Hello,

We sell cordless home appliances under our own brand and have them made under contract. Many customers own one air purifier and carry it from room to room. We want a mobile air purifier robot: it maps the flat, drives to the room that needs it and cleans the air there. We expect to sell 30,000 a year.

It should deliver at least 350 m³/h of air through an H13 filter with activated carbon, also while parked with its back to a wall. It runs on 14.4 V, like our other products, with a mean draw of 45 W near full fan, and should last 1.5 hours off the dock. It must use our present dock, which is 100 mm tall, has an infrared beacon and gives 20 V, 4.5 A through two sprung pins, 48 mm apart and 64 mm above the floor.

Please keep it within 400 mm wide, 420 mm deep and 560 mm high, and under 12 kg, so that one person can carry it upstairs. It should drive at 0.2 m/s or more and cross the square door sills of older flats, up to 15 mm high. It must never drive down a stair. When it touches a chair leg it should notice at a push of 5 N or less, and stop.

Customers change the filter themselves, without tools and with a pull of no more than 60 N. Our service centres change the battery with a screwdriver. A child's finger (5.6 mm probe, 45 mm long) must not reach the fan, with the filter in or out. It runs while nobody is at home, so the housing round the battery must be UL 94 V-0. The display should disappear when it is off.

The maker will be a general appliance factory with its own moulding, machining, press and assembly shops, and the usual suppliers of castings, extrusions, springs, textiles, rubber, motors, optics and electronics.

Regards,
Product management

## Design

**The filter sets the body**

I start with the air, because the filter is the largest thing inside. A flat pack standing in the rear wall, 390 mm wide and 165 mm high, holds 130 pleats at 3 mm pitch: 130 x 2 x 28.5 x 165 mm = 1.2 m² of medium. It would also breathe against the wall when parked. A ring of the same height with 300 pleats has 300 x 2 x 28.5 x 165 mm = 2.8 m². I take the ring, with intakes in front and behind, and a 20 mm carbon bed inside the pleats.

Air rises from the ring's bore through a fan and leaves at the top. At 400 m³/h I estimate 40 Pa in the medium, 55 in the carbon and 65 in guards and vanes, 160 Pa in all. A 224 mm wheel at 1,800 rpm has a tip speed of 21 m/s, so ρu² is 535 Pa. An axial wheel usually gives a tenth to a fifth of that, 50 to 110 Pa, which is too little. A backward-curved radial wheel has to give 0.3 of it. The air power is 0.111 m³/s x 160 Pa = 18 W, and the motor gives 0.2 N m x 188 rad/s = 38 W, so wheel and guide together must reach 47%.

The filter could come out at the top, but fan, display and lidar are there. From below, the customer would have to turn 10 kg over. So it sits in a drawer that pulls out to the rear by a leather strap. The strap's lower clasp ends at 124 mm, above the dock. A peg ties the filter's top to the drawer's upright, because the foam gasket drags there. The gasket is 8 mm thick and squeezed by 2.6 mm. It is cut from soft foam, which presses with some 4 kPa at that squeeze, and a slick PE film, not yet in the model, faces it.

**Ten kilograms on two tyres**

The robot weighs about 10 kg, or 98 N, with its centre of mass some 246 mm high and 1.5 mm behind the wheel axle. Two driven wheels on the middle line let it turn on the spot. With one caster only, a stop at 1.5 m/s² would pitch it with 10 x 1.5 x 0.246 = 3.7 N m. To hold that by weight alone, the axle would have to move 38 mm, and the body would swing wider in every turn. So there is a caster at each end.

The casters must not take the load that the tyres need. With equal springs preloaded to 55 N, neither caster gives way, and each tyre is sure of only 24 N from its suspension spring and its own weight. The front caster then carries 27 N. A 48 mm roller meets a 15 mm sill with a push of 2.47 times its load, here 67 N, while the tyres pull 0.7 x 48 = 34 N. With a front spring only 22 mm long, fitted at 19.4, the preload is 2.6 x 4.5 = 12 N. The rear caster then carries 11 N and each tyre 38 N. The push that starts the caster up falls to 29 N, against a pull of 53 N.

The rear spring stays long. With the 2.6 kg drawer pulled out 150 mm, the rear caster carries (12 x 100 + 98 x 1.5 + 25.5 x 150) / 124 = 42 N, under its 55 N preload, so the body stays level. Further out, the hand should carry the drawer.

Each 80 mm wheel has a 12 W brushed motor and three spur stages, 63.2 to one. At 60 rpm it runs 0.25 m/s. Rated torque is 0.5 N m, or 12.5 N at each tyre; speeding up at 0.5 m/s² takes 5 N in all. I estimate 1.5 N m on a sill, and the current limit allows 1.8. The tyre stands outside the two ball bearings, so the outer one carries 38 x 36.5/21 = 66 N, little for a 688. The gear case is also the suspension arm: 60 mm long, swinging 15 degrees, it lets the wheel drop 15.5 mm.

Coming off a sill the tall body rocks forward. A ribbed skid under the front edge, 173 mm ahead of the axle and 22 mm up, catches it.

**What it notices**

The lidar stands on top, where nothing blocks its view. A camera and two line lasers watch the floor ahead. The bumper slides 4 mm on two guides and trips a light barrier after 2. Its springs, 0.22 N/mm each and preloaded by 5.1 mm, then push back with 2 x 7.1 x 0.22 = 3.1 N.

Six infrared sensors look for stairs. From 0.25 m/s the robot needs 5 mm of reaction and 21 mm of braking; the front pair leads the caster's rollers by 53 mm once these trail. A lifted wheel also stops the drive.

**Mouldings, wiring and assembly**

At 30,000 a year the plastics, but for the films on panel and gasket, are injection moulded, with drafts of 0.6 to 1 degree on most walls. Shells are ABS, 3.2 mm thick. Chassis, deck, base shell, battery door, bulkhead and fan duct are V0 grades. The fan wheel is PA6-GF30, welded to its shroud and balanced on a reamed bore. Pillar posts and outlet guide are PP-GF30. Tyres are TPU moulded over PA6 hubs. Contacts and rod clamps are stamped; caster pins are cold headed.

Lifting goes from two pocket handles into the bulkhead, down the pillars to the deck and through seven towers to the chassis. Four handle screws share 98 N, 25 N each on average; prying and jolts come on top, and are to be tested. Motors, bearings, lidar, camera, sensors, filter media and the 14.4 V, 5.2 Ah pack are bought.

The fan's lead runs up the left pillar, those of display and particle sensor up the right. Their slack lies over the main board, so the body can hang above the base while they are plugged in.

Chassis, casters, base shell, bumper and wheel modules are built first. The body is lowered on and screwed from below. Fan duct, fan unit, lidar, display and lid follow from above, then battery and drawer. The battery comes out below, behind a door with four screws. One smoked film covers the panel, to hide the display until it lights.

**Against the brief**

- Size: met, 360 wide, 377 deep over bumper and strap clasps, 502 mm high.
- Mass: met by estimate, 10 kg.
- Volume: not shown; output per tool is not costed, and cycle and assembly times are to be worked out.
- Air, 350 m³/h: to be tested with the fan at 92% of full speed. The filter is laid out for 400.
- Back to the wall: the front intake stays free, but its half of the ring alone would need 2 x 95 + 65 = 255 Pa at 400 m³/h, and the fan is laid out for 160. What the rear draws through the 15 mm that the clasps keep must be worked out and tested; if it is too little, they must stand out further.
- Supply and run time: 14.4 V met; 75 Wh / 45 W = 1.66 h with a new pack. At full fan the motor alone would take 45 W, and lidar, camera and particle sensor 4 W more, so the controller holds the fan to 92% of full speed: 45 x 0.92³ + 4 = 39 W, at some 368 m³/h. The mean draw is to be tested.
- Speed: met, 0.25 m/s.
- Sills: missed. The robot may stall on sills taken more than 12 degrees askew, or on a narrow bar below 0.2 m/s. It must take sills at 0.15 m/s or more, can pitch by some 30 degrees, and has little margin against falling. The centre of mass must not move up or forward. The drive wheels must grow beyond 80 mm, and skid and bumper move forward into the 420 - 377 = 43 mm of depth still free; sizes, torque and pitch have to be worked out and tested. The model that follows has neither these changes nor those that touch needs, and both hold up its release.
- Stairs: 27 mm in hand when driving ahead, 24 when backing at 0.1 m/s; turning beside a stair and detection on dark floors are to be tested.
- Touch: 3.1 N of spring force ahead, friction to be tested. Missed at the outer corners, as the bumper spans 294 mm of the width. It must wrap round them to cover all 360 mm and give sideways as well as back; guides, springs and light barriers for this have to be worked out, and the push there be tested. After the signal the robot still runs up to 26 mm, more than the bumper's travel, so it can shove a light object. The travel must grow to 28 mm, or the robot slow to 0.05 m/s before what it sees. Behind there is no bumper, so a touch in backing is missed too; one must be added.
- Filter change: no tools, met; about 29 N, to be tested. A plain foam gasket would ask about 50 N. At 224 mm height that pull tips the robot with 11 N m, against 12 N m from its weight, or 10 with the rear rollers swung forward. The soft gasket presses with 6,800 mm² x 4 kPa = 27 N. I estimate 0.3 x 27 = 8 N of drag at its film, 0.3 x (25.5 + 27) = 16 N under the tray and 5 N at the latch; together they tip with 6.5 N m. Drag and seal are to be tested, and until then the other hand must steady the body.
- Finger: met. Inlet slots are 4.7 mm wide, and the wheel lies over 60 mm below the outlet's rim.
- V-0 round the battery: met by chassis, door and deck; the pad on the pack is silicone foam of a V-0 grade. The upper shell, the bumper, the contact strip, the windows and the guide that holds the fan motor are not V0.
- Dock: contacts met, 48 mm apart and 64 mm up; the drawer's upright clears the 100 mm dock by 18. Homing on the beacon is to be tested.
- Battery: met, one screwdriver.
- Hidden display: the smoked film covers it; whether the light guide shows through in daylight is to be tested.
- Finding the room: lidar and particle sensor are fitted; mapping and the choice of room are software, still to be written and tested.

design.py (build123d, millimetres) builds the pieces and their assembly, and ends with product, the parts list, where each made piece names the folder of its shop programs. Its other words: bodies: what moves as one, the first standing still; joins: how the copies of a body hold; joints: a tree, each at 0 in the pose drawn; stops: copies that meet at the end of a range; couples: gears, screws, belts and cables; rolls: how it runs on the floor; springs: their two ends; cables: drawn only; order: each copy with the way it comes from, and how far; show: about six seconds of the product at work; along: threaded on before the wire is fixed; bends: pressed aside as the other moves; yearly: how many are made in a year; spec: the ratings, loads, sizes and flows of such a product; drives: what moves each axis; tolerances: datums, sizes and fits that matter, by piece. Part 1 of 4:

FILE: design.py
"""Mobile air purifier robot. It faces -y, its left side is +x, and the origin lies on the floor between the drive wheels."""
import math

from build123d import *


# ---- mouldings and their screws
WALL, RIB = 2.5, 1.4
DRAFT, LONG_DRAFT = 1, 0.6
BOSS, PILOT, CLEAR = 6.2, 2.3, 3.3  # for 2.9 thread-forming screws
GATE_SINK = 0.6  # room for a gate's mark
SIDES = (1, -1)  # left, right

# ---- plans: rounded squares of eight arcs; (how far the side arcs' centres lie past the middle, the corner arcs' centres)
BODY, FOOT, PANEL, TURRET = (120, 47), (87, 34), (90, 34), (35, 15)

# ---- outer skin
HALF, SHELL_WALL = 180, 3.2
RIM, BROW, LIP, LEDGE, SEAM, HEM = 461, 299, 277, 132, 124, 35  # heights, from the top down; the shells part at the pillars' feet
LIP_OUT, LIP_IN = 171, 168.3  # the two intakes' edges
PILLAR, GAP = 69, 0.5  # half width of a pillar at the top; seam round the drawer
GRIP_Z, GRIP_L, GRIP_H, GRIP_BACK = 333, 104, 33, 157.5
BUMPER_FACE, BUMPER_BACK, BUMPER_X, BUMPER_Z, BUMPER_TRAVEL = 184, 171, 147, (42, 104), 4
WINDOW_L, WINDOW_H, WINDOW_R, WINDOW_Z, WINDOW_BEVEL = 70, 38, 9, 75, (2.5, 1)  # the bevel's width and depth
BUMPER_BLEND, GRIP_BLEND, HEM_EDGE = 2.5, 1.2, 1  # at the bumper's ends, the pockets' mouths and the base shell's lower edge
LASER_AT, LASER_TOE, LASER_W, LASER_H = (104, -151, 79), 20, 15, 22
CORNER_ANGLE, CORNER_Z, CORNER_W, CORNER_H, CORNER_TILT = 47.5, 63, 22, 38, 3
STRIP_L, STRIP_H, STRIP_Z, STRIP_T = 156, 28, 64, 3.5
CONTACT_X, CONTACT_Y, CONTACT_W, CONTACT_H, CONTACT_T, CONTACT_LEG = 24, 178.4, 14, 13, 0.5, 9
CONTACT_GRIP, CONTACT_TAIL, CONTACT_SLIT = 3, 4, 1  # the wall that a contact's tabs are folded round; its solder tail, and the slits beside this
SPINE_W, SPINE_Y, TONGUE_Y, SPINE_Z = 22, 182.5, 179, (118, 323)  # the drawer's upright
SCOOP_Y, SCOOP_Z = 178, (200, 240)  # room for a fingertip behind the strap
CLASP_Z, CLASP_W, CLASP_H, CLASP_T = (138, 309), 25, 28, 7.5
STRAP_Y, STRAP_L, STRAP_W, STRAP_T, STRAP_R, STRAP_HOLE = 185.5, 194, 20, 3, 3, 6.8
CLASP_PIN, STRAP_SLIDE = 4.5, 5.5  # a clasp's boss lies so far toward its mouth; each end slides so far out, and the strap arches by 24
STRAP_PINS = (CLASP_Z[0] + CLASP_PIN, CLASP_Z[1] - CLASP_PIN)
PORT_X, PORT_Z, PORT, VENT_W, VENT_PITCH = 11, 335, 10, 1.6, 3.6  # the particle sensor's inlet and outlet, in the back of the shell
PANEL_HALF, PANEL_Z, FILM_HALF, FILM_T = 135, 477, 133, 0.5
VANES, VANE_LAG, VANE_TOP, VANE_FOOT = 72, 15, 474, 448  # a vane's inner end lags so many degrees behind its outer one
TURRET_Y, TURRET_HALF, CAP_HALF, TOP = 70, 38, 41, 502
KEY_Y, KEYS = -106, ((-33, 17), (0, 21), (33, 17))  # x and diameter
DIGIT_Y, DIGIT_PITCH, DIGIT_W, DIGIT_H = -80, 14, 9, 19
SIGNS = [((-26, DIGIT_Y), 6, 2.4), ((26, DIGIT_Y), 2.4, 8), ((0, DIGIT_Y + 16), 4, 2.4)]  # status lamps for unit, air quality and radio: place, width, height

# ---- base
FLOOR, FLOOR_HALF, DECK = 20, 155, 114  # underside of the chassis, top of the deck
FLOOR_TOP, DECK_UNDER, TOWER_TOP = FLOOR + WALL, DECK - WALL, 99
SKID_Y, SKID_Z, SKID_W, SKID_TOE, SKID_CELLS = 173, 22, 40, 2, 4  # a skid ahead of the front caster catches the body when it pitches off a sill
TOWERS = [(0, -54), *[(s * x, y) for s in SIDES for x, y in ((128, -80), (134, 66), (50, 84))]]
HEM_SCREW_HALF, HEM_SCREW_ANGLES = 171, (-17, 28, 68, 112, 152, 197)
BAY_X, BAY_Y, BAY_TOP, BATTERY = 74.7, (-22, 60), 45.5, (148, 68, 20)
BATTERY_SOCKET_X, PAD_SIZE, PAD_R, PAD_T = -30, (128, 52), 4, 3
DOOR_X, DOOR_Y = 80, (-34, 71)
DOOR_SCREWS = [(s * 60, y) for s in SIDES for y in (-29, 66.5)]
MAIN_BOARD, MAIN_AT, MAIN_HOLES = (140, 72), (0, 14, 55), [(s * 45, t * 22) for s in SIDES for t in SIDES]
BOARD_T, BOARD_R = 1.6, 3
# Drop sensors at the rim: two lead each caster by 53, two run ahead of and outside the tyres. From 250 mm/s the robot stops in 26 (20 ms, then 1.5 m/s2).
DROP_HALF, DROP_ANGLES, DROP_EAR, DROP_SEAT = 157.5, (-76, -23.5, 76), 14, 7.5  # on the left side, and mirrored; the ear lies so high over the sensor's face
DROP_SIZE, DROP_WINDOW, DROP_FENCE = (18, 9, 12), (15, 7), 5  # a fence so high holds each sensor to 0.2 a side over its window
SPEAKER_AT, ROCKER_AT = (-76, 102), (78, 100, 27)
GUIDE_X, GUIDE_Y, GUIDE_Z, GUIDE_D, BUMPER_SEAT = 68, (-152, -140), 60, 8, -168
CAMERA_X, CAMERA_Y = 44, -168
# The bump barriers stand outside the guides, so the nearer vane moves 4 or more wherever the bumper is hit; it darkens its beam after 2.
BUMP_BARRIER, BUMP_TRIP, BUMP_VANE_TOP = (90, -140, 44), 2, 52  # on the left side, and mirrored
HOOK_X, HOOK_Z, HOOK_W, HOOK_ROOM, HOOK_LIP = (80, 120), 98, 8, 9, 4  # hooks under the deck carry the pillar leads over the wheel modules

# The fork's bearing lies level with the axle, so a sill of 15, which pushes back 2.5 times as hard as it lifts, does not cock it.
CASTER_Y, TRAIL, CASTER_LIFT = 112, 12, 6
ROLLER_D, ROLLER_W, ROLLER_WEB, ROLLER_HUB, ROLLER_PLAY = 48, 8, 2.6, 10, 0.4
FORK_Z, FORK_D, FORK_W, AXLE_HOLE = (20, 50), 15, 17, 3.92
AXLE_D, AXLE_GRIP, AXLE_HEAD = 4, FORK_W + 2 * ROLLER_HUB + 4 * ROLLER_PLAY, (7, 1.2)
STEM_D, SHANK_D, STEM_HEAD, STEM_TIGHT = 10, 8, (14, 2.5), 0.09  # the stem's shoulder takes the spring's preload, so the fork turns under its load alone
THRUST_WASHER, CASTER_WASHER = (8.4, 16, 1.6), (8.4, 24, 2)  # bore, outside, thickness
COLLAR = FORK_Z[1] + THRUST_WASHER[2] + CASTER_WASHER[2]  # the spring's lower seat
WELL_D, WELL_TOP, SOCKET_TOP, STEM_TOP, GUSSETS = 84, COLLAR + CASTER_LIFT, 73, 97, 6  # the well clears the rollers by 3

# ---- wheel modules, whose x runs to the rear, y up and z outward from the gear case's floor
TRACK, TYRE_D, TYRE_W, RIM_D, TREADS = 260, 80, 25, 70, 30
AXLE_Z, CASE_X, CASE_DEPTH, CASE_WALL = TYRE_D / 2, 111.5, 20.5, 2.2
ARM, ARM_SWING, ROD_D, ROD_L = 60, 15, 5, 45
STAGES = [(0.5, 13, 55), (0.6, 13, 53), (0.8, 12, 44)]  # module, pinion, wheel: 63.2 to 1
SHIFT, BACKLASH, TRAIN_ANGLE = 0.3, 0.14, 125
CENTRES = [m * (a + b) / 2 for m, a, b in STAGES]
SECOND, FIRST, MOTOR = CENTRES[2], sum(CENTRES[1:]), sum(CENTRES)  # along the train from the wheel's axis
CASE_R, NOSE_R = 21.5, 16
LID_SCREWS = [(along, s * across) for along, across in ((-6, 22.6), (46, 19.2)) for s in SIDES]
PIN_D, PIN_L, PIN_END = 3, 26, 3.5
SHAFT_D, SHAFT_FLAT, SHAFT_END, JOURNAL_D, JOURNAL_END = 8, 3.1, 25, 6, -15.3
SEAT_TIGHT = 0.04  # of wheel and output gear on the shaft
SPRING_SEAT, SPRING_D = (20, 22, -10), 15.3
SPRING_TAB, HEEL_X, PEG_D = 7, 31, 8
LIFT_REACH, LIFT_VANE = 32, (-9, -4)  # the beam lies so far ahead of the pivot; the vane's edges. It darkens the beam from 12.5 degrees on, and runs 1.4 past it; a sill asks 6
LIFT_BARRIER = (CASE_X + WALL / 2, -ARM - LIFT_REACH, AXLE_Z)
SADDLE_X, CLAMP_PITCH, CLAMP_W, CLAMP_T, CLAMP_R = (81.5, 121), 14, 8, 1.5, 2
FENDER_X, FENDER_Y, FENDER_TOP = (116, 147), (-47, 44), AXLE_Z + 4
ARCH_X, ARCH_Y, ARCH_R, ARCH_WALL, ARCH_EAR = (117, 148), sum(FENDER_Y) / 2, 46.5, 2, (134, 51)  # the arch clears the tyre by 3

# ---- drawer and filter
FILTER_HALF, FILTER_Z, FILTER_BORE, SLEEVE_T, CAP_WALL, PLEATS = 166.5, (123, 292), 200, 0.5, 2, 300
CARBON_HALF, CARBON_T = 132, 20
# At 400 m3/h: 2.8 m2 of medium lose 40 Pa at 3.9 cm/s, the carbon 55 Pa, guards and vanes 65 Pa; these 160 Pa take 32 W of the fan's 38.
FILTER_KEY, CAP_GATE = 50, 60
MAGNETS, REED_AT = [(-42, 62), (42, -62)], (-51, 62)  # the bottom cap is potted on either way round; the reed lies off the magnet's axis, where the field runs along it
# A peg on the filter's top cap drops into a shelf in the drawer's upright, so the strap pulls the filter where its gasket drags, and the upright is held at both ends.
TIE_Y, TIE_D, TIE_L, LUG_W, LUG_T, SHELF_Z = 173, 5, 7, 12, 3, (285, 288)
STAY_X, STAY_Y = (160.4, 162.1), (44, 62)  # a stay behind each pillar ties the frame's edge to the tray: its faces, and its front edge at foot and head
GASKET_D, GASKET_T, SEAT_Z = (206, 226), 8, 297.4  # soft foam, squeezed by a third
LATCH_W, LATCH_Z, LATCH_SCREWS = 20, 104.5, [(5.5, -126), (-5.5, -126)]

# ---- frame and fan
POST_X, POST_HALF, POST_SCREWS = 163, 63.5, [(167, 32), (167, -32)]
BULKHEAD, INLET_D, INLET_TOP, SHELL_BOSS_HALF, CABLE_X = 307, 158, 320, (168.5, 164), 151  # the shell's bosses: rear, front
GUARD_PITCH, GUARD_BAR = 6.4, 1.7  # the inlet's slots are 4.7 wide, and stop a child's finger
GRIP_SCREWS, GRIP_SEAT, GRIP_FOOT_W = [(151, 20), (151, -20)], BULKHEAD + WALL + 1, 12
DUCT = [(140, BULKHEAD + WALL), (141.5, 352), (166, 392), (166.5, 402)]  # inside half widths and heights
DUCT_TOP, DUCT_FOOT_HALF, DUCT_SCREW_HALF = DUCT[-1][1], 135, 170.5
IMPELLER_D, BLADES, BLADE_Z, HUB_Z, EYE_D = 224, 9, (330, 394), (376, 392), 168
FAN_MOTOR_D, FAN_MOTOR_Z, FAN_SHAFT, FAN_FLAT, FAN_SCREW_R = 85, (400, 438), 8, 3.2, 30
FAN_SOCKET = (10, 17, 14)
HUB_SEAT = 383  # over this height the hub's bore is round and reamed, and centres the wheel to 0.012; under it the flat drives
BLADE_LINE, BLADE_T = ((72, 0), (91, -22), (IMPELLER_D / 2 - 0.7, -38)), 2.8  # radii and angles; thickness at the root
# The welded wheel is balanced on its reamed bore, in two planes, to G6.3 (11 g mm in all), by clips on the blades' inner edges. Their number and places vary; three are drawn
BALANCE_Z, BALANCE_CLIP, BALANCE_ANGLES = 382, (6, 5, 0.4), (0, 120, 240)  # a clip's legs, width and thickness
HUB_PLATE, HUB_HALF, RING_FOOT_HALF, GUARD_RINGS = 440, 135.5, 129.5, (146, 156.5)
LIDAR_Z, LIDAR_SCREWS = 466, [(s * 36, t * 36) for s in SIDES for t in SIDES]
DISPLAY_BOARD, DISPLAY_AT, DISPLAY_HOLES = (110, 86), (0, -77, 464), [(s * 50, y) for s in SIDES for y in (-29, 11)]
MASK_PEGS, PANEL_POSTS = [(-26, 7), (26, -14.5)], [(80, 24), (-80, 24)]
DUST_AT, DUST_SIZE = (0, 165.7), (48, 12, 37)
DUST_GASKET, DUST_GASKET_T, DUST_SEAT = (44, 22), 4, SHELL_WALL + 0.9  # soft foam, squeezed by a good quarter on a flat that lies so far inside the skin

# ---- slotted light barrier, as sold: it switches within 0.5 of its beam's middle
BARRIER_W, BARRIER_T, BARRIER_SLOT, BARRIER_SOCKET = 14, 6, 5, (8, 4.5, 5)
BARRIER_TIP, BARRIER_THROAT, BARRIER_BACK = 2.5, -6.5, -13.5  # along the slot, from the beam
BARRIER_EAR = (10, -10)

# ---- loudspeaker, as sold
SPEAKER_D = 36  # outside diameter
SPEAKER_H = 5.5  # depth over all
SPEAKER_RIM = 2.4  # width of the gasket on the rim
SPEAKER_RIM_H = 0.7  # gasket thickness
SPEAKER_TRAY = 3  # basket depth, rim to floor
SPEAKER_FLOOR = 29  # diameter of the basket's floor
SPEAKER_CUP = 16  # magnet cup diameter
SPEAKER_VENT = 3  # vents in the floor

# ---- main switch, as sold
ROCKER_SWITCH_L = 21  # rim length, in front of the panel
ROCKER_SWITCH_W = 15  # rim width
ROCKER_SWITCH_RIM = 2  # rim thickness
ROCKER_SWITCH_CUT_L = 19.2  # cut-out length
ROCKER_SWITCH_CUT_W = 13  # cut-out width
ROCKER_SWITCH_PANEL_MIN = 0.8  # thinnest panel
ROCKER_SWITCH_PANEL_MAX = 2.5  # thickest panel
ROCKER_SWITCH_DEPTH = 12.5  # body depth behind the panel's front, without the tabs
ROCKER_SWITCH_TILT = 10  # tilt of the rocker to either side
ROCKER_SWITCH_TAB_W = 4.8  # width of the push-on tabs
ROCKER_SWITCH_TAB_L = 7.5  # length of the tabs
ROCKER_SWITCH_TABS = [[0, 0], [7, 0]]  # tabs' places, x and y

# ---- grommet of the fan motor, as sold
RUBBER_GROMMET_HOLE = 12  # hole in the panel
RUBBER_GROMMET_T = 2  # panel thickness
RUBBER_GROMMET_BORE = 8  # bore, for the motor's screw
RUBBER_GROMMET_OD = 16  # flange diameter
RUBBER_GROMMET_F = 2  # flange thickness, each side
RUBBER_GROMMET_H = 6  # height over all
RUBBER_GROMMET_SKIN = 0  # skin that closes the bore at the outer face, 0 if open

FRONT = Plane.XZ  # x across, y up, z toward the front
REAR = Plane(origin=(0, 0, 0), x_dir=(-1, 0, 0), z_dir=(0, 1, 0))
FRONT_ARCS = (5, 6, 7)
CUT, KEEP = Mode.SUBTRACT, Mode.INTERSECT


# ================================================================ outlines and features
def slope(degrees):
    return math.tan(math.radians(degrees))


def skin(z):
    """Half width of the body at a height."""
    return HALF - (RIM - z) * slope(LONG_DRAFT)


def pillar(z):
    """Half width of a pillar at a height."""
    return PILLAR - (BROW - z) * slope(LONG_DRAFT)


def arcs(family):
    """The plan's arcs from +x round: centre, radius less the half width, first angle, sweep."""
    past, corner = family
    turn, found = math.degrees(math.atan2(corner, corner + past)), []
    for way in range(0, 360, 90):
        found.append((Vector(polar(-past, way)), past, way - turn, 2 * turn))
        found.append((Vector(polar(corner * math.sqrt(2), way + 45)), past - math.hypot(corner + past, corner), way + turn, 90 - 2 * turn))
    return found


def plan(half, family=BODY, flats=False):
    """The plan as a face. With flats, the corner arcs run on to straight flanks left and right."""
    edges = []
    for k, (centre, more, start, sweep) in enumerate(arcs(family)):
        end = start + sweep
        if flats and k in (0, 4):
            way, reach = (1, -1)[k // 4], family[1] + half + arcs(family)[1][1]
            edges.append(Edge.make_line((way * reach, -way * family[1]), (way * reach, way * family[1])))
            continue
        if flats and k % 2:
            start, end = ((45 * (k - 1), end), (start, 45 * (k + 1)))[k % 4 == 3]
        edges.append(Edge.make_three_point_arc(*[centre + Vector(polar(half + more, a)) for a in (start, (start + end) / 2, end)]))
    return Face(Wire(edges))


def on_plan(half, degrees, family=BODY):
    """Where a ray from the middle meets the plan."""
    way = Vector(polar(1, degrees))
    for centre, more, start, sweep in arcs(family):
        along = way.dot(centre)
        point = way * (along + math.sqrt(along**2 - centre.length**2 + (half + more) ** 2))
        if (math.degrees(math.atan2(point.Y - centre.Y, point.X - centre.X)) - start + 1e-6) % 360 <= sweep + 2e-6:
            return point.X, point.Y


def corners(half, family=BODY):
    return [on_plan(half, a, family) for a in range(45, 360, 90)]


def tiers(rows, family=BODY, flats=False):
    """A solid through plans; a row is (half width, height), or names its own family as well."""
    return Solid.make_loft([(Pos(Z=r[1]) * plan(r[0], r[2] if len(r) > 2 else family, flats)).outer_wire() for r in rows], ruled=True)


def band(profile, family=BODY, which=range(8)):
    """A profile of (half width, height) points swept round the plan's arcs."""
    parts = []
    for centre, more, start, sweep in [arcs(family)[k] for k in which]:
        section = Face(Wire.make_polygon([centre + Vector(*polar(half + more, start), z) for half, z in profile]))
        parts.append(Solid.revolve(section, sweep, Axis(centre, (0, 0, 1))))
    return parts[0].fuse(*parts[1:]).clean()


def oblong(x0, x1, y0, y1, r=0):
    """A rectangle between its sides, with corners of radius r."""
    if not r:
        return Face(Wire.make_polygon([(x0, y0), (x1, y0), (x1, y1), (x0, y1)]))
    centres = [Vector(x1 - r, y1 - r), Vector(x0 + r, y1 - r), Vector(x0 + r, y0 + r), Vector(x1 - r, y0 + r)]
    edges = []
    for k, centre in enumerate(centres):
        a, b, c = [centre + Vector(polar(r, 90 * k + t)) for t in (0, 45, 90)]
        edges.append(Edge.make_three_point_arc(a, b, c))
        if (step := centres[(k + 1) % 4] - centre).length > 1e-6:
            edges.append(Edge.make_line(c, c + step))
    return Face(Wire(edges))


def pane(length, height, r=0, at=(0, 0)):
    return oblong(at[0] - length / 2, at[0] + length / 2, at[1] - height / 2, at[1] + height / 2, r)


def prism(face, root, tip, draft=DRAFT, on=Plane.XY):
    """A face raised from the height root to tip, growing smaller by the draft."""
    face = Pos(Z=root) * face
    if (face.normal_at().Z > 0) != (tip > root):
        face = -face
    way = (0, 0, tip - root)
    return on.location * (Solid.extrude_taper(face, way, draft) if draft else Solid.extrude(face, way))


def turned(profile, at=(0, 0)):
    """A profile of (radius, height) points revolved about an upright axis."""
    return Pos(*at) * Solid.revolve(Face(Wire.make_polygon([(r, 0, z) for r, z in profile])), 360, Axis.Z)


def cones(places, root, tip, d=BOSS, draft=LONG_DRAFT, on=Plane.XY):
    """Bosses or cored pockets, d across at the tip."""
    foot = d / 2 + abs(tip - root) * slope(draft)
    return [on.location * turned([(0, root), (foot, root), (d / 2, tip), (0, tip)], at[:2]) for at in places]


def drill(places, start, end, d=PILOT, on=Plane.XY):
    add(cones(places, start, end, d, 0, on), mode=CUT)


def cored(places, mouth, floor, d=PILOT, on=Plane.XY):
    """Holes left by tapered pins, d across at the mouth."""
    add(cones(places, mouth, floor, d - 2 * abs(floor - mouth) * slope(LONG_DRAFT), on=on), mode=CUT)


def running_hole(places, low, high, d, on=Plane.XY):
    """A through hole left by two tapered pins, d across where they meet."""
    for end in (low, high):
        add(cones(places, end, (low + high) / 2, d, on=on), mode=CUT)


def screw_bosses(places, root, tip, floor, d=BOSS, pilot=PILOT, on=Plane.XY):
    """Bosses with their pilot holes cored down to the height floor."""
    add(cones(places, root, tip, d, on=on))
    cored(places, tip, floor, pilot, on)


def ribs(lines, root, tip, t=RIB, on=Plane.XY):
    """Straight ribs between pairs of points, t thick at the tip."""
    found, foot = [], t + 2 * abs(tip - root) * slope(LONG_DRAFT)
    for p, q in lines:
        run = Vector(q[:2]) - Vector(p[:2])
        place = Pos(*p[:2]) * Rot(Z=math.degrees(math.atan2(run.Y, run.X)))
        found.append(prism(place * oblong(0, run.length, -foot / 2, foot / 2), root, tip, LONG_DRAFT, on))
    return found


def blade(p, mid, q, t):
    """A curved strip through three points, t wide."""
    with BuildSketch() as strip:
        SlotArc(Edge.make_three_point_arc(p, mid, q), t)
    return strip.sketch.face()


def across(points, half):
    """A profile of (y, z) points that runs from x = -half to half."""
    return Solid.extrude(Face(Wire.make_polygon([(-half, y, z) for y, z in points])), (2 * half, 0, 0))


def pillar_zone(more, low=DECK - 20, high=SPINE_Z[1] + 20):
    """All that lies between the pillars' front and rear edges, and so much more."""
    return across([(-pillar(low) - more, low), (pillar(low) + more, low), (pillar(high) + more, high), (-pillar(high) - more, high)], 2 * HALF)


def intake_zone(way, more=0, low=DECK - 20, high=SPINE_Z[1] + 20):
    """All that lies behind (1) or ahead of (-1) the pillars, from so far beyond their edges."""
    return across([(way * (pillar(low) + more), low), (way * 2 * HALF, low), (way * 2 * HALF, high), (way * (pillar(high) + more), high)], 2 * HALF)


def gear(module, teeth, shift, phase=0):
    """An involute spur gear as a face, with a tooth on +x; phase turns it by so many teeth."""
    pitch = module * teeth / 2
    base, tip, root = pitch * math.cos(math.radians(20)), pitch + module * (1 + shift), pitch - module * (1.25 - shift)
    involute = lambda r: math.sqrt(r**2 / base**2 - 1) - math.acos(base / r)
    half = lambda r: math.degrees((math.pi / 2 + 2 * shift * slope(20) - BACKLASH / 2) / teeth + involute(pitch) - involute(max(r, base)))
    low, edges = max(base, root), []
    for k in range(teeth):
        middle = (k + phase) * 360 / teeth
        for s in SIDES:
            edges.append(Edge.make_three_point_arc(*[polar(r, middle + s * half(r)) for r in (low, (low + tip) / 2, tip)]))
            if root < low:
                edges.append(Edge.make_line(polar(root, middle + s * half(low)), polar(low, middle + s * half(low))))
        edges.append(Edge.make_line(polar(tip, middle - half(tip)), polar(tip, middle + half(tip))))
        edges.append(Edge.make_line(polar(root, middle + half(low)), polar(root, middle + 360 / teeth - half(low))))
    return Face(Wire(edges))


def d_hole(d, flat):
    """The section of a shaft with one flat, which faces +y."""
    x = math.sqrt(d**2 / 4 - flat**2)
    return Face(Wire([Edge.make_line((x, flat), (-x, flat)), Edge.make_three_point_arc((-x, flat), (0, -d / 2), (x, flat))]))


def two_flats(less=0):
    """The section of the wheel shaft's seats, with a flat toward +y and one toward -y; less comes off across it."""
    r, flat = (SHAFT_D - less) / 2, SHAFT_FLAT - less / 2
    x = math.sqrt(r**2 - flat**2)
    return Face(Wire([edge for s in SIDES for edge in (Edge.make_line((s * x, s * flat), (-s * x, s * flat)), Edge.make_three_point_arc((-s * x, s * flat), (-s * r, 0), (-s * x, -s * flat)))]))


def shaft_seat(mouth, end):
    """A bore that grips the wheel shaft's flats, with a lead-in."""
    inside = mouth + math.copysign(1, end - mouth)
    lead_in = Solid.make_loft([(Pos(Z=z) * two_flats(less)).outer_wire() for z, less in ((mouth, -0.6), (inside, SEAT_TIGHT))], ruled=True)
    add([lead_in, prism(two_flats(SEAT_TIGHT), inside, end, 0)], mode=CUT)


def moved(places, by):
    return [(x + by[0], y + by[1]) for x, y in places]


# ================================================================ shells
SHELL_BOSSES = corners(SHELL_BOSS_HALF[0])[:2] + corners(SHELL_BOSS_HALF[1])[2:]
HEM_SCREWS = [on_plan(HEM_SCREW_HALF, a, FOOT) for a in HEM_SCREW_ANGLES]


def grip_openings():
    opening = pane(GRIP_L + 1, GRIP_H + 1, GRIP_H / 2 + 0.5, (0, GRIP_Z))
    return [Rot(Z=a) * prism(opening, HALF + 25, GRIP_BACK + 8, DRAFT, Plane.YZ) for a in (0, 180)]


def sensor_vents():
    slots = [pane(VENT_W + 0.4, PORT - 1, 1, (s * PORT_X + k * VENT_PITCH, PORT_Z)) for s in SIDES for k in (-1, 0, 1)]
    return [prism(slot, HALF, HALF - 7, 2, REAR) for slot in slots]


def under_front_bosses():
    """The room under the two front bosses, which is open from below."""
    edge = Vector(on_plan(LIP_IN, 45)).length
    return [Rot(Z=a) * prism(oblong(edge - 12, edge + 0.3, -5, 5), LIP - 3, BROW, 2) for a in (225, 315)]


def make_upper_shell():
    inside, returns = skin(BROW) - SHELL_WALL, 5
    with BuildPart() as shell:
        add(tiers([(skin(SEAM), SEAM), (skin(RIM - 1), RIM - 1), (HALF - 0.8, RIM)]))
        add(tiers([(skin(SEAM) - SHELL_WALL, SEAM), (HALF - SHELL_WALL, RIM)]), mode=CUT)
        add(prism(pane(400, 400), SEAM, BROW, 0) - pillar_zone(0), mode=CUT)  # the two intakes
        with BuildPart():  # the pillars' edges turn inward
            add(band([(skin(SEAM) - 1, SEAM), (skin(BROW) - 1, BROW), (skin(BROW) - 1 - returns, BROW), (skin(SEAM) - 1 - returns, SEAM)]))
            add(band([(skin(SEAM) - 1.1 - returns, SEAM), (skin(SEAM) - 2, SEAM), (skin(BROW) - 2, BROW), (inside, BROW), (LIP_IN, LIP)]) & intake_zone(-1, -10))  # the front ones run into the chamfer
            add(pillar_zone(0), mode=KEEP)
            add(pillar_zone(-WALL), mode=CUT)
        add(band([(LIP_IN, LIP), (LIP_OUT, LIP), (skin(BROW), BROW), (inside, BROW)]) & intake_zone(-1))  # chamfer over the front intake
        with BuildPart():  # four bosses for the bulkhead: the front ones on a deep web, the rear ones close to the wall on two
            webs = [(p, on_plan(HALF, a + t)) for p, a in zip(SHELL_BOSSES, range(45, 360, 90)) for t in ((-2.5, 2.5) if p[1] > 0 else (0,))]
            add(ribs(webs, LIP, BULKHEAD - 0.5, 2.2))
            add(tiers([(LIP_IN + 1, LIP), (inside + 1, BROW), (inside + 1, BULKHEAD)]), mode=KEEP)
            add([*under_front_bosses(), prism(oblong(-200, 200, 0, 200), LIP, BROW, 0)], mode=CUT)
        screw_bosses(SHELL_BOSSES, BROW, BULKHEAD, BROW)
        seat_top = PORT_Z + DUST_GASKET[1] / 2 + 2
        add(across([(skin(z) - depth, z) for depth, z in ((DUST_SEAT, BROW), (2, BROW), (2, seat_top), (DUST_SEAT, seat_top))], DUST_GASKET[0] / 2 + 3))  # flat for the sensor's gasket
        add(grip_openings() + sensor_vents(), mode=CUT)
    return shell.part


def grip_pocket(wall=0):
    rows = [(GRIP_BACK + 2.2, 18), (GRIP_BACK + 3.3, 12), (GRIP_BACK + 5.5, 9), (HALF - 8, 6.5), (HALF, 2.5)]  # x, and how much smaller than the opening
    if wall:
        rows = [(GRIP_BACK, 16), (GRIP_BACK + 1.3, 9), (GRIP_BACK + 4.5, 4.8), (HALF - 8, 2), (HALF - 3, 0.6)]
    return Solid.make_loft([(Plane.YZ.offset(x) * pane(GRIP_L - less, GRIP_H - less, (GRIP_H - less) / 2, (0, GRIP_Z))).outer_wire() for x, less in rows], ruled=True)


def grip_skin(less):
    return tiers([(skin(z) - less, z) for z in (GRIP_Z - 60, GRIP_Z + 60)])


def grip_foot(x, y):
    """A channel under the pocket, with a slot for its screw. Its floor is drafted, and has its full height at the screw."""
    root, toe, top = HALF - 5, x - 4.5, GRIP_Z - 11
    lean = (root - x) * slope(LONG_DRAFT)
    channel = prism(oblong(y - GRIP_FOOT_W / 2, y + GRIP_FOOT_W / 2, GRIP_SEAT - lean, top), root, toe, LONG_DRAFT, Plane.YZ)
    hollow = prism(oblong(y - GRIP_FOOT_W / 2 + 1.6, y + GRIP_FOOT_W / 2 - 1.6, GRIP_SEAT + WALL - 0.05, top + 5), toe, root - 4, LONG_DRAFT, Plane.YZ)
    slot = prism(pane(CLEAR + 0.1, 8, at=(y, GRIP_SEAT)), toe, x + CLEAR / 2, LONG_DRAFT, Plane.YZ)
    cheeks = Rot(Z=90) * across([(-toe, GRIP_SEAT + WALL + 1), (-GRIP_BACK - 3, top), (-toe, top)], GRIP_L)
    return channel - [hollow, slot, cheeks]


def make_pocket_handle():
    """It sits in the shell's opening, and its feet are screwed to the bulkhead beside the posts' heads."""
    flange = 3
    with BuildPart() as handle:
        add(prism(pane(GRIP_L + 2 * flange, GRIP_H + 2 * flange, GRIP_H / 2 + flange, (0, GRIP_Z)), GRIP_BACK + 8, HALF, 0, Plane.YZ) & grip_skin(SHELL_WALL))
        add(prism(pane(GRIP_L, GRIP_H, GRIP_H / 2, (0, GRIP_Z)), HALF - 10, HALF, LONG_DRAFT, Plane.YZ) & grip_skin(0))
        add(grip_skin(SHELL_WALL + 2), mode=CUT)
        add(grip_pocket(WALL) & grip_skin(SHELL_WALL + 1))
        add([grip_foot(*at) & grip_skin(SHELL_WALL + 1) for at in GRIP_SCREWS])
        add(grip_pocket(), mode=CUT)
        fillet(handle.faces().sort_by(Axis.X)[-1].inner_wires()[0].edges(), GRIP_BLEND)
    return handle.part


def base_skin(less=0):
    return tiers([(skin(HEM) - less, HEM, FOOT), (skin(SEAM) - less, SEAM, BODY)])


def corner_plane(side):
    """The face of a rear corner window."""
    family = [foot + (body - foot) * (CORNER_Z - HEM) / (SEAM - HEM) for foot, body in zip(FOOT, BODY)]
    x, y = on_plan(skin(CORNER_Z), CORNER_ANGLE, family)
    out = Vector(side * (x - family[1]), y - family[1]).normalized()
    return Plane((side * x, y, CORNER_Z), x_dir=(-out.Y, out.X, 0), z_dir=out - Vector(0, 0, slope(CORNER_TILT)))


def corner_bevel(outer, inner, height=CORNER_H + 0.6):
    """A corner window's seat between two levels. Its sides lean so far that a slide can leave toward the rear."""
    rings = [Pos(Z=z) * pane(CORNER_W + 2 * (z + 0.5), height + 2 * (z + 0.5) * slope(5), 6) for z in (outer, inner)]
    return Solid.make_loft([ring.outer_wire() for ring in rings], ruled=True)


def corner_opening(side):
    return corner_plane(side).location * corner_bevel(1, -4.4)


def bumper_opening():
    low, high = BUMPER_Z[0] - 0.4, BUMPER_Z[1] + 0.4
    ring = band([(BUMPER_BACK - 5, low), (BUMPER_FACE, low - 0.7), (BUMPER_FACE, high + 0.7), (BUMPER_BACK - 5, high)], which=FRONT_ARCS)
    return ring & prism(pane(2 * BUMPER_X + 4, 200, at=(0, WINDOW_Z)), 200, 90, LONG_DRAFT, FRONT)


def strip_opening():
    """Until the strip closes it, a long driver takes the bumper's screws in through it."""
    return prism(pane(STRIP_L - 6, STRIP_H - 7, 6, (0, STRIP_Z)), HALF + 10, HALF - 22, LONG_DRAFT, REAR)


def drawer_opening():
    return prism(oblong(-300, 300, pillar(SEAM) - 0.1, 300), SEAM + 1, DECK - 0.4, LONG_DRAFT)


def make_base_shell():
    with BuildPart() as shell:
        add(base_skin())
        chamfer(shell.faces().sort_by(Axis.Z)[0].edges(), HEM_EDGE)
        add(base_skin(SHELL_WALL), mode=CUT)
        add(band([(LIP_IN - 0.7, HEM), (skin(HEM) - 2, HEM), (skin(HEM) - 2, HEM + WALL), (LIP_IN - 0.6, HEM + WALL)], FOOT))  # flange on the chassis
        screw_bosses(HEM_SCREWS, HEM + 1, HEM + 9, HEM)
        add([bumper_opening(), strip_opening(), drawer_opening(), *[corner_opening(s) for s in SIDES]], mode=CUT)
    return shell.part


def laser_plane(side):
    x, y = polar(1, -90 - side * LASER_TOE)
    return Plane((side * LASER_AT[0], *LASER_AT[1:]), x_dir=(-y, x, 0), z_dir=(x, y, 0))


def laser_recess(side, wall=0):
    """The flared recess that lets a line laser's sheet of light out."""
    back = (-LASER_W / 2, LASER_W / 2, -LASER_H / 2, LASER_H / 2)
    flare, depth = (-0.1, 0.42, -0.8, 0.18), 34
    rings = []
    for z in (-wall, depth):
        x0, x1, y0, y1 = [edge + z * f + math.copysign(wall * math.hypot(1, f), edge) for edge, f in zip(back, flare)]
        rings.append((laser_plane(side).offset(z) * oblong(*sorted((side * x0, side * x1)), y0, y1, 2 + wall + 4 * (z > 0))).outer_wire())
    return Solid.make_loft(rings, ruled=True)


def bumper_body():
    low, high = BUMPER_Z
    profile = [(BUMPER_FACE - 1.5, low + 0.6), (BUMPER_FACE, low + 2.2), (BUMPER_FACE, high - 3.5), (BUMPER_FACE - 4.5, high - 0.4), (BUMPER_BACK, high)]
    return band([(BUMPER_BACK, low), *profile], which=FRONT_ARCS) & prism(pane(2 * BUMPER_X + 0.6, 200, at=(0, WINDOW_Z)), 90, 200, DRAFT, FRONT)


def bumper_room():
    low, high, inner = BUMPER_Z[0] + 2, BUMPER_Z[1] - 2, BUMPER_FACE - WALL
    profile = [(BUMPER_BACK - 2, low), (inner, low + 0.7), (inner, high - 2.8), (inner - 3, high - 0.6), (BUMPER_BACK - 2, high)]
    return band(profile, which=FRONT_ARCS) & prism(pane(2 * (BUMPER_X - WALL) + 0.6, 200, at=(0, WINDOW_Z)), 90, 200, DRAFT, FRONT)


def make_bumper():
    posts, root = [(s * GUIDE_X, GUIDE_Z) for s in SIDES], BUMPER_FACE
    camera = [(s * CAMERA_X, WINDOW_Z) for s in SIDES]
    with BuildPart() as bumper:
        add(bumper_body())
        ends = bumper.faces().sort_by(Axis.X)
        fillet([edge for end in (ends[0], ends[-1]) for edge in end.edges().sort_by(Axis.Y)[:-1]], BUMPER_BLEND)
        add(bumper_room(), mode=CUT)
        add(prism(pane(WINDOW_L, WINDOW_H, WINDOW_R, (0, WINDOW_Z)), root - 8, root + 2, 0, FRONT), mode=CUT)
        face = bumper.faces().filter_by(lambda f: bool(f.inner_wires())).sort_by(Axis.Y)[0]
        chamfer(face.inner_wires()[0].edges(), *WINDOW_BEVEL, reference=face)
        with BuildPart():  # all that stands on its back
            add([laser_recess(s, 2.2) for s in SIDES])
            add(cones(posts, root, -GUIDE_Y[1] - 0.1, GUIDE_D - 0.55, on=FRONT) + cones(camera, root, -CAMERA_Y, on=FRONT))
            add(ribs([line for x, z in posts for line in (((x - 6, z), (x + 6, z)), ((x, z - 6), (x, z + 6)))], root, -BUMPER_SEAT, on=FRONT))  # spring seats
            add(ribs([((x, BUMPER_Z[0] + 1), (x, z - 8)) for x, z in posts], root, BUMPER_TRAVEL - GUIDE_Y[0] + 0.2, 1.8, FRONT))  # stops
            add(ribs([((s * BUMP_BARRIER[0], BUMPER_Z[0] + 1), (s * BUMP_BARRIER[0], BUMP_VANE_TOP)) for s in SIDES], root, BUMP_TRIP - BUMP_BARRIER[1], 1.6, FRONT))  # vanes
            add(tiers([(BUMPER_FACE - 1.2, BUMPER_Z[0] + 1.6), (BUMPER_FACE - 1.2, BUMPER_Z[1] - 4)]), mode=KEEP)
        add([laser_recess(s) for s in SIDES], mode=CUT)
        cored(posts, -GUIDE_Y[1] - 0.2, -BUMPER_SEAT + 3.5, 3.25, FRONT)
        cored(camera, -CAMERA_Y, -CAMERA_Y + 10, on=FRONT)
        drill([(s * (LASER_AT[0] + 0.4), LASER_AT[2]) for s in SIDES], -LASER_AT[1] - 8, -LASER_AT[1] + 3, 12, FRONT)
    return bumper.part


def front_layer(inner, outer):
    return band([(inner, BUMPER_Z[0]), (outer, BUMPER_Z[0]), (outer, BUMPER_Z[1]), (inner, BUMPER_Z[1])], which=[6])


def make_front_window():
    inner = BUMPER_FACE - WALL
    outline = lambda more: prism(pane(WINDOW_L + 2 * more, WINDOW_H + 2 * more, WINDOW_R + more, (0, WINDOW_Z)), inner - 10, BUMPER_FACE, 0, FRONT)
    with BuildPart() as window:
        add(outline(-0.15) & front_layer(inner - 1, BUMPER_FACE - WINDOW_BEVEL[1]))
        add(outline(3) & front_layer(inner - 1.8, inner))  # flange
        add(outline(-2.2) & front_layer(inner - 3, inner - 0.4), mode=CUT)
    return window.part


SOCKET_D, SOCKET_L = 7, 8  # for a line laser or an infrared receiver


def socket(root):
    add(cones([(0, 0)], root, root - SOCKET_L, SOCKET_D + 2.8))
    cored([(0, 0)], root - SOCKET_L, root, SOCKET_D + 0.25)


def make_laser_window():
    with BuildPart() as window:
        with BuildSketch():
            RectangleRounded(LASER_W - 0.6, LASER_H - 0.4, 2)
        extrude(amount=1.5, taper=8)
        socket(0)
    return window.part


def make_corner_window():
    with BuildPart() as window:
        add([prism(pane(CORNER_W, CORNER_H, 6), -0.5, 0, 10), corner_bevel(-0.5, -WALL, CORNER_H)])
        socket(-WALL)
    return window.part


HOMING, HOMING_Y = [(s * 7, STRIP_Z) for s in SIDES], 175.4  # two receivers side by side look along the way to the dock


CONTACT_PADS = [(s * CONTACT_X, STRIP_Z) for s in SIDES]


def tab_pockets(deeper=0):
    """Flats behind the contacts, which their tabs are folded onto."""
    return [prism(pane(CONTACT_W + 2, CONTACT_H + 2, 1, at), HALF - 10, CONTACT_Y - CONTACT_GRIP + deeper, DRAFT, REAR) for at in CONTACT_PADS]


def make_contact_strip():
    """A dark window that passes infrared."""
    rim = CONTACT_Y + CONTACT_T - 0.1
    with BuildPart() as strip:
        add(prism(pane(STRIP_L + 0.6, STRIP_H + 0.6, 10, (0, STRIP_Z)), HALF - 18, HALF + 5, DRAFT, REAR) & base_skin(-STRIP_T))
        add(base_skin(), mode=CUT)
        with BuildPart():  # spigot in the shell's opening
            add(prism(pane(STRIP_L - 7, STRIP_H - 8, 5.5, (0, STRIP_Z)), HALF, HALF - 20, 0, REAR))
            add(prism(pane(STRIP_L - 10.4, STRIP_H - 11.4, 3.8, (0, STRIP_Z)), HALF, HALF - 20, 0, REAR), mode=CUT)
            add(base_skin(-1), mode=KEEP)
            add(base_skin(WALL), mode=CUT)
        add(cones(HOMING, HOMING_Y + 1, HOMING_Y - SOCKET_L, SOCKET_D + 2.8, on=REAR))
        cored(HOMING, HOMING_Y - SOCKET_L, HOMING_Y, SOCKET_D + 0.25, REAR)
        add([prism(pane(CONTACT_W + 4.6, CONTACT_H + 4.6, 2, at), CONTACT_Y - 2, rim, 15, REAR) for at in CONTACT_PADS])  # each contact lies on a flat seat, whose rim covers its edges
        add([prism(pane(CONTACT_W + 0.5, CONTACT_H + 0.5, at=at), CONTACT_Y, HALF + 5, 0, REAR) for at in CONTACT_PADS] + tab_pockets(), mode=CUT)
        add([prism(pane(CONTACT_W + 0.3, 1.3, at=(x, z + s * (CONTACT_H / 2 - 0.55))), CONTACT_Y, CONTACT_Y - 6, LONG_DRAFT, REAR) for x, z in CONTACT_PADS for s in SIDES], mode=CUT)
    return strip.part


CONTACT_SLITS, SLIT_ROOT = [s * (CONTACT_TAIL + CONTACT_SLIT) / 2 for s in SIDES], CONTACT_GRIP - 2 * CONTACT_T


def make_contact_blank():
    """The contact as it leaves the die: a U whose legs are each slit into two tabs and a tail."""
    half, t = CONTACT_H / 2, CONTACT_T
    with BuildPart() as blank:
        with BuildSketch(Plane.XZ):
            with Locations((0, t - CONTACT_LEG)):
                RectangleRounded(2 * half, 2 * CONTACT_LEG, 2 * t)
                RectangleRounded(2 * (half - t), 2 * (CONTACT_LEG - t), t, mode=CUT)
            split(bisect_by=Plane.XZ.offset(CONTACT_LEG - t), keep=Keep.BOTTOM)
        extrude(amount=CONTACT_W / 2, both=True)
        add([prism(pane(2 * CONTACT_H, CONTACT_SLIT, at=(0, y)), -SLIT_ROOT, -CONTACT_LEG, 0) for y in CONTACT_SLITS], mode=CUT)
    return blank.part


def make_charging_contact():
    """A plated U."""
    half, t = CONTACT_H / 2, CONTACT_T
    knee, tab = CONTACT_GRIP - t, CONTACT_W / 2 - CONTACT_TAIL / 2 - CONTACT_SLIT
    fold = CONTACT_LEG - t - knee - 0.75 * math.pi * t  # what is left of a tab beyond its bend
    blank = make_contact_blank()
    with BuildSketch(Plane.XZ) as folded:
        RectangleRounded(2 * half, 2 * (CONTACT_GRIP + t), 2 * t)
        RectangleRounded(2 * (half - t), 2 * CONTACT_GRIP, t, mode=CUT)
        add([oblong(-half, half, -knee, CONTACT_LEG), pane(2 * (half - 2 * t - fold), 2 * CONTACT_LEG)], mode=CUT)
    with BuildPart() as contact:
        add(blank)
        for s in SIDES:
            add(prism(pane(2 * CONTACT_H, tab, at=(0, s * (CONTACT_W - tab) / 2)), -knee, -CONTACT_LEG, 0), mode=CUT)
            extrude(Pos(Y=s * (CONTACT_W - tab) / 2) * folded.sketch, tab / 2, both=True)
    return contact.part


CASTERS = [(0, -CASTER_Y), (0, CASTER_Y)]
SADDLES = [(s * x, -ARM) for s in SIDES for x in SADDLE_X]
GUIDES, GUIDE_TOP = [(s * GUIDE_X, sum(GUIDE_Y) / 2) for s in SIDES], GUIDE_Z + GUIDE_D / 2
GUIDE_SCREWS = [(x + t * CLAMP_PITCH / 2, y) for x, y in GUIDES for t in SIDES]
CLAMP_SCREWS = [(x, y + t * CLAMP_PITCH / 2) for x, y in SADDLES for t in SIDES]
SPRINGS_AT = [(s * (CASE_X + SPRING_SEAT[2]), SPRING_SEAT[0]) for s in SIDES]
ARCH_SCREWS = [(s * ARCH_EAR[0], ARCH_Y + t * ARCH_EAR[1]) for s in SIDES for t in SIDES]
BARRIER_PLACES = [Pos(s * x, y, z) * Rot(Z=turn) for (x, y, z), turn in ((LIFT_BARRIER, 0), (BUMP_BARRIER, 180)) for s in SIDES]  # lift, then bump
BARRIER_HOLES = [(s * BARRIER_EAR[0], BARRIER_EAR[1]) for s in SIDES]
BARRIER_SCREWS = [[tuple((place * Pos(*at)).position) for at in BARRIER_HOLES] for place in BARRIER_PLACES]

def drop_place(side, degrees):
    """A drop sensor's place in plan. It lies along the rim, with its ear toward the nearest corner."""
    x, y = on_plan(DROP_HALF, degrees, FOOT)
    step = math.copysign(1, math.copysign(45, degrees) - degrees)
    u, v = on_plan(DROP_HALF, degrees + step, FOOT)
    return Pos(side * x, y) * Rot(Z=math.degrees(math.atan2(v - y, side * (u - x))))


DROP_PLACES = [drop_place(s, a) for a in DROP_ANGLES for s in SIDES]
DROP_SCREWS = [tuple((place * Pos(DROP_EAR)).position)[:2] for place in DROP_PLACES]


def rim_side(place):
    """Which way along its own y a drop sensor has the rim."""
    return math.copysign(1, (place * Pos(Y=1)).position.length - place.position.length)


def drop_niche(place, more=0):
    """The outline of the niche in the tray's slope that a drop sensor looks down through."""
    out = rim_side(place)
    return place * oblong(-9.5 - more, 9.5 + more, *sorted((-out * (5 + more), out * (8 + more))), 2 + more)


def drop_fence(place):
    """A wall along a drop sensor's inner side, and two ribs from the rim against its outer side, with a lead-in."""
    out, half, top = rim_side(place), DROP_SIZE[1] / 2, HEM + DROP_FENCE
    wall = ribs([((-7, -out * (half + 0.9)), (7, -out * (half + 0.9)))], HEM - 1, top, 1.8)
    stays = ribs([((x, out * half), (x, out * (half + 3.6))) for x in (-6, 6)], HEM - 1, top - 0.2)
    room = across([(s * (half + more), z) for s in SIDES for more, z in ((0.15, HEM), (0.22, top - 1.5), (0.8, top))[::s]], DROP_SIZE[0])
    return [place * (rib - room) for rib in wall + stays]


def caster_gussets():
    """They carry a stem's socket out to the wall of its well."""
    reach, low, high = WELL_D / 2 + 1, WELL_TOP + 1, STEM_TOP - 2
    gusset = ribs([((0, 0), (0, reach))], low, high)[0] & across([(0, low), (reach, low), (reach, low + 4), (SHANK_D / 2 + 1.5, high), (0, high)], WALL)
    return [Pos(*at) * Rot(Z=k * 360 / GUSSETS) * gusset for at in CASTERS for k in range(GUSSETS)]


def round_rear_well(top, low, gap):
    """The battery door and its rebate keep so far from the wall of the rear caster's well."""
    return cones(CASTERS[1:], top, low, WELL_D + 2 * (WALL + gap))


def nose_skid():
    """A ribbed block with a round toe, under the front of the ledge. When the body nods, its sole stays higher than the tray's edge."""
    cell, length = (SKID_W - 2 * WALL + RIB) / SKID_CELLS, SKID_Y - CASTER_Y
    middle = (0, length / 2 - SKID_Y)
    with BuildPart() as skid:
        add(prism(pane(SKID_W, length, WALL + 1, middle), HEM - WALL, SKID_Z))
        fillet(skid.edges().group_by(Axis.Z)[0], SKID_TOE)
        with BuildSketch(Plane.XY.offset(SKID_Z)), Locations(middle), GridLocations(cell, 0, SKID_CELLS, 1):
            RectangleRounded(cell - RIB, length - 2 * WALL, 1)
        extrude(amount=HEM - WALL - SKID_Z, taper=DRAFT, mode=CUT)
    return skid.part


def make_chassis():
    ledge, rim, rod_top = HEM - WALL, 164.5, AXLE_Z + ROD_D / 2
    bay = lambda more: oblong(-BAY_X - more, BAY_X + more, BAY_Y[0] - more, BAY_Y[1] + more, 2 + more)
    rebate = lambda more: oblong(-DOOR_X - more, DOOR_X + more, DOOR_Y[0] - more, DOOR_Y[1] + more, 4 + more)
    pocket = lambda more: pane(30 + 2 * more, 24 + 2 * more, 3 + more, ROCKER_AT)
    guides = lambda more: [pane(13.2 + 2 * more, GUIDE_Y[1] - GUIDE_Y[0] + 0.8 + 2 * more, at=at) for at in GUIDES]
    with BuildPart() as chassis:
        # tray, with the skid, and the ledge and the spigot for the base shell
        add(tiers([(FLOOR_HALF, FLOOR), (rim, ledge)], FOOT))
        add(tiers([(skin(HEM) - 1.2, ledge), (skin(HEM) - 1.3, HEM)], FOOT))
        add(tiers([(LIP_IN - 1, HEM), (LIP_IN - 1.4, HEM + 5)], FOOT))
        add(nose_skid())
        add(tiers([(FLOOR_HALF - 1.2, FLOOR_TOP), (rim - 1.2, HEM)], FOOT), mode=CUT)
        add(tiers([(rim + 0.3, HEM), (rim + 0.4, HEM + 5)], FOOT), mode=CUT)
        with BuildPart():  # bumper guides, caster wells, the sensors' seats and ribs, which run out on the tray's slope
            add(cones(CASTERS, FLOOR_TOP - 1, WELL_TOP + WALL, WELL_D + 2 * WALL))
            add([prism(drop_niche(place, WALL), FLOOR_TOP - 1, HEM) for place in DROP_PLACES])
            screw_bosses(DROP_SCREWS, FLOOR_TOP - 1, HEM + DROP_SEAT, HEM - 4)
            for pair in BARRIER_SCREWS:
                add(ribs([pair], FLOOR_TOP - 1, pair[0][2]))
                screw_bosses(pair, FLOOR_TOP - 1, pair[0][2], FLOOR_TOP + 1)
            add([prism(face, FLOOR_TOP - 1, GUIDE_TOP, LONG_DRAFT) for face in guides(0)])
            screw_bosses(GUIDE_SCREWS, FLOOR_TOP - 1, GUIDE_TOP, GUIDE_TOP - 9.5)
            add([prism(face, GUIDE_TOP, FLOOR_TOP - 2, LONG_DRAFT) for face in guides(-2.5)], mode=CUT)
            lines = [((-160, -48), (-147, -48)), ((147, -48), (160, -48)), ((-82, -58), (82, -58)), ((0, WELL_D / 2 + 1 - CASTER_Y), (0, -36)), ((-128, 58), (-82, 58)), ((82, 58), (128, 58))]
            lines += [((s * x0, y0), (s * x1, y1)) for s in SIDES for x0, y0, x1, y1 in ((GUIDE_X, -140, GUIDE_X, -36), (WELL_D / 2 + 1, -CASTER_Y, GUIDE_X, -CASTER_Y), (50, 73, 50, CASTER_Y + 2), (WELL_D / 2 + 1, CASTER_Y, 50, CASTER_Y), (134, 45, 134, 100), (128, -104, 128, -80), (128, -80, 136, -48))]
            add(ribs(lines, FLOOR_TOP - 1, FLOOR_TOP + 8))
            add(tiers([(FLOOR_HALF - 0.6, FLOOR + 1.2), (rim - 0.6, HEM - 1.2), (rim - 0.5, GUIDE_Z + 10)], FOOT), mode=KEEP)
        add([prism(drop_niche(place), FLOOR, ledge) for place in DROP_PLACES] + [place * prism(pane(*DROP_WINDOW, 3), ledge, HEM, 0) for place in DROP_PLACES], mode=CUT)
        add([rib for place in DROP_PLACES for rib in drop_fence(place)])
        add([prism(pane(GUIDE_D + 0.3, 30, at=at), GUIDE_TOP, GUIDE_TOP - GUIDE_D) for at in GUIDES] + cones(GUIDE_SCREWS, FLOOR, GUIDE_TOP - 11.5, 3), mode=CUT)
        # battery bay, switch pocket, caster wells and the towers that carry the deck
        add([prism(bay(WALL), FLOOR_TOP, BAY_TOP + WALL), prism(rebate(WALL), FLOOR_TOP, FLOOR_TOP + WALL), prism(pocket(WALL), FLOOR_TOP, ROCKER_AT[2] + 2)])
        add(cones(CASTERS, WELL_TOP, SOCKET_TOP + WALL, 19.5) + cones(CASTERS, SOCKET_TOP, STEM_TOP, SHANK_D + 2 * WALL) + caster_gussets())
        add(cones(TOWERS, FLOOR, TOWER_TOP + WALL, 13, DRAFT))
        add(cones(TOWERS, TOWER_TOP + WALL, TOWER_TOP, BOSS + 1.4, 22), mode=CUT)  # cups that lead the deck's bosses in
        screw_bosses(moved(MAIN_HOLES, MAIN_AT), BAY_TOP + 1, MAIN_AT[2], BAY_TOP + 1)
        add([prism(bay(0), FLOOR_TOP, BAY_TOP), prism(rebate(0), FLOOR, FLOOR_TOP) - round_rear_well(FLOOR_TOP, FLOOR, 0.5), prism(pocket(0), FLOOR, ROCKER_AT[2])], mode=CUT)
        add(cones(CASTERS, FLOOR, WELL_TOP, WELL_D) + cones(CASTERS, WELL_TOP, SOCKET_TOP, 14.5) + cones(TOWERS, FLOOR, TOWER_TOP - WALL, 8.6, DRAFT), mode=CUT)
        drill(CASTERS, SOCKET_TOP, STEM_TOP, SHANK_D - STEM_TIGHT)  # a straight seat, which grips the stem at both ends
        add(cones(CASTERS, SOCKET_TOP, SOCKET_TOP + 1, SHANK_D, 30), mode=CUT)  # lead-in
        drill(TOWERS, TOWER_TOP - WALL, TOWER_TOP, CLEAR)
        drill(HEM_SCREWS, ledge, HEM, CLEAR)
        reach = Vector(on_plan(LIP_IN, 45, FOOT)).length
        add([Rot(Z=a) * prism(oblong(reach - 7, reach + 3, -3, 3), HEM + 6, HEM - 0.6, 2) for a in range(45, 360, 90)], mode=CUT)  # room for the shell's gate marks
        add(cones(DOOR_SCREWS, FLOOR_TOP + 1, FLOOR_TOP + 10.5))
        cored(DOOR_SCREWS, FLOOR_TOP, FLOOR_TOP + 9)
        add(ribs([((-50, BAY_Y[0] + BATTERY[1] + 2.6), (30, BAY_Y[0] + BATTERY[1] + 2.6))], BAY_TOP + 1, BAY_TOP - 10))
        add([prism(pane(18, 11, 2, (50, BAY_Y[1] - 6.2)), BAY_TOP - 1, BAY_TOP + 3, 0), prism(pane(19.4, 13, at=ROCKER_AT), FLOOR, ROCKER_AT[2] + 3, 0)], mode=CUT)  # battery lead, main switch
        # wheel openings with their fenders, and the saddles of the arms' rods
        (inner, outer), (front, rear) = FENDER_X, FENDER_Y
        for s in SIDES:
            add(ribs([((s * outer, front - 0.8), (s * outer, rear + 0.8)), *[((s * inner, y), (s * (outer + 0.8), y)) for y in FENDER_Y]], FLOOR_TOP - 1, FENDER_TOP, 1.6))
            for end in SIDES:
                x = s * (sum(SADDLE_X) / 2 + end * (ROD_L / 2 + 1.1))
                add(ribs([((x, -ARM - 3), (x, -ARM + 3))], FLOOR_TOP - 1, rod_top - 0.5, 1.6))
            add(prism(Face(Wire.make_polygon([(s * x, y) for x, y in ((85, -42), (115, -42), (115, -45), (145, -45), (145, 42), (115, 42), (115, 25), (85, 25))])), FLOOR, FLOOR_TOP, 0), mode=CUT)
        add(ribs([((x, y), (x, rear if y > 0 else front)) for x, y in ARCH_SCREWS], FLOOR_TOP - 1, FENDER_TOP))
        screw_bosses(ARCH_SCREWS, FLOOR_TOP - 1, FENDER_TOP, FLOOR_TOP + 2)
        add(ribs([((x, y - CLAMP_PITCH / 2), (x, y + CLAMP_PITCH / 2)) for x, y in SADDLES], FLOOR_TOP - 1, rod_top, 3))
        screw_bosses(CLAMP_SCREWS, FLOOR_TOP - 1, rod_top, FLOOR_TOP)
        cheeks = [s * x for s in SIDES for x in (CASE_X - CASE_DEPTH - WALL - 1.1, CASE_X + WALL + 1.1)]  # the arm swings between these
        add(ribs([((x, -ARM - 8), (x, -ARM + 8)) for x in cheeks], FLOOR_TOP - 1, rod_top))
        add([prism(pane(ROD_L - 0.4, ROD_D + 0.3, at=(s * sum(SADDLE_X) / 2, -ARM)), rod_top, rod_top - ROD_D) for s in SIDES], mode=CUT)
        # speaker
        r = SPEAKER_D / 2
        add(turned([(r - 2.4, FLOOR_TOP), (r - 2.3, FLOOR_TOP + 1), (r + 0.15, FLOOR_TOP + 1), (r + 0.25, FLOOR_TOP + 5), (r + 1.6, FLOOR_TOP + 5), (r + 1.7, FLOOR_TOP)], SPEAKER_AT))
        add([prism(pane(3, length, 1.5, (SPEAKER_AT[0] + x, SPEAKER_AT[1])), FLOOR, FLOOR_TOP, 0) for x, length in ((-11, 16), (-5.5, 26), (0, 28), (5.5, 26), (11, 16))], mode=CUT)
    return chassis.part


def make_wheel_arch():
    """It stands on the fender, and keeps the leads off the tyre. One piece serves both sides."""
    drum = lambda r: cones([(0, AXLE_Z)], ARCH_X[0] - 5, ARCH_X[1] + 5, 2 * r, 0, Plane.YZ)[0]
    (x, y), top, far = ARCH_EAR, AXLE_Z + ARCH_R + 1, ARCH_R + 5
    with BuildPart() as arch:
        add(drum(ARCH_R) & prism(oblong(*ARCH_X, -far, far), FENDER_TOP, top))
        add(prism(pane(10, 2 * y + 10, 4, (x, 0)), FENDER_TOP, FENDER_TOP + WALL))
        add(drum(ARCH_R - ARCH_WALL) & prism(oblong(ARCH_X[0] - 5, ARCH_X[1] - ARCH_WALL, -far, far), FENDER_TOP, top), mode=CUT)
        drill([(x, s * y) for s in SIDES], FENDER_TOP, FENDER_TOP + WALL, CLEAR)
    return arch.part


def make_battery_door():
    with BuildPart() as door:
        add(prism(oblong(0.5 - DOOR_X, DOOR_X - 0.5, DOOR_Y[0] + 0.3, DOOR_Y[1] - 0.3, 4), 0, WALL))
        add(round_rear_well(WALL, 0, 1), mode=CUT)
        add(ribs([((x, BAY_Y[0] + 2), (x, BAY_Y[1] - 2)) for x in (-60, -20, 20, 60)], WALL - 1, WALL + 1))
        drill(DOOR_SCREWS, 0, WALL, CLEAR)
    return door.part


def make_battery_pad():
    with BuildPart() as pad:
        with BuildSketch():
            RectangleRounded(*PAD_SIZE, PAD_R)
        extrude(amount=PAD_T)
    return pad.part


def ledge_profile():
    """The chamfer under an intake, from its outer foot to the filter."""
    return [(skin(SEAM), SEAM), (skin(SEAM), SEAM + 0.8), (LIP_OUT - 0.6, LEDGE - 0.2), (LIP_IN - 0.2, LEDGE)]


def ledge_zone():
    return prism(oblong(-300, 300, -300, -pillar(SEAM) - 0.2), DECK_UNDER, LEDGE + 1, LONG_DRAFT)


HOOKS = [s * x for s in SIDES for x in HOOK_X]


def hook_window(x):
    """The window in the deck through which the mould reaches a cable hook's inside."""
    rings = [Pos(x, 0, z) * oblong(-HOOK_W / 2 - more, HOOK_W / 2 + more, -HOOK_ROOM / 2 - more, HOOK_ROOM / 2 + 2 + more) for z, more in ((HOOK_Z, 0), (DECK, 0.9))]
    return Solid.make_loft([ring.outer_wire() for ring in rings], ruled=True)
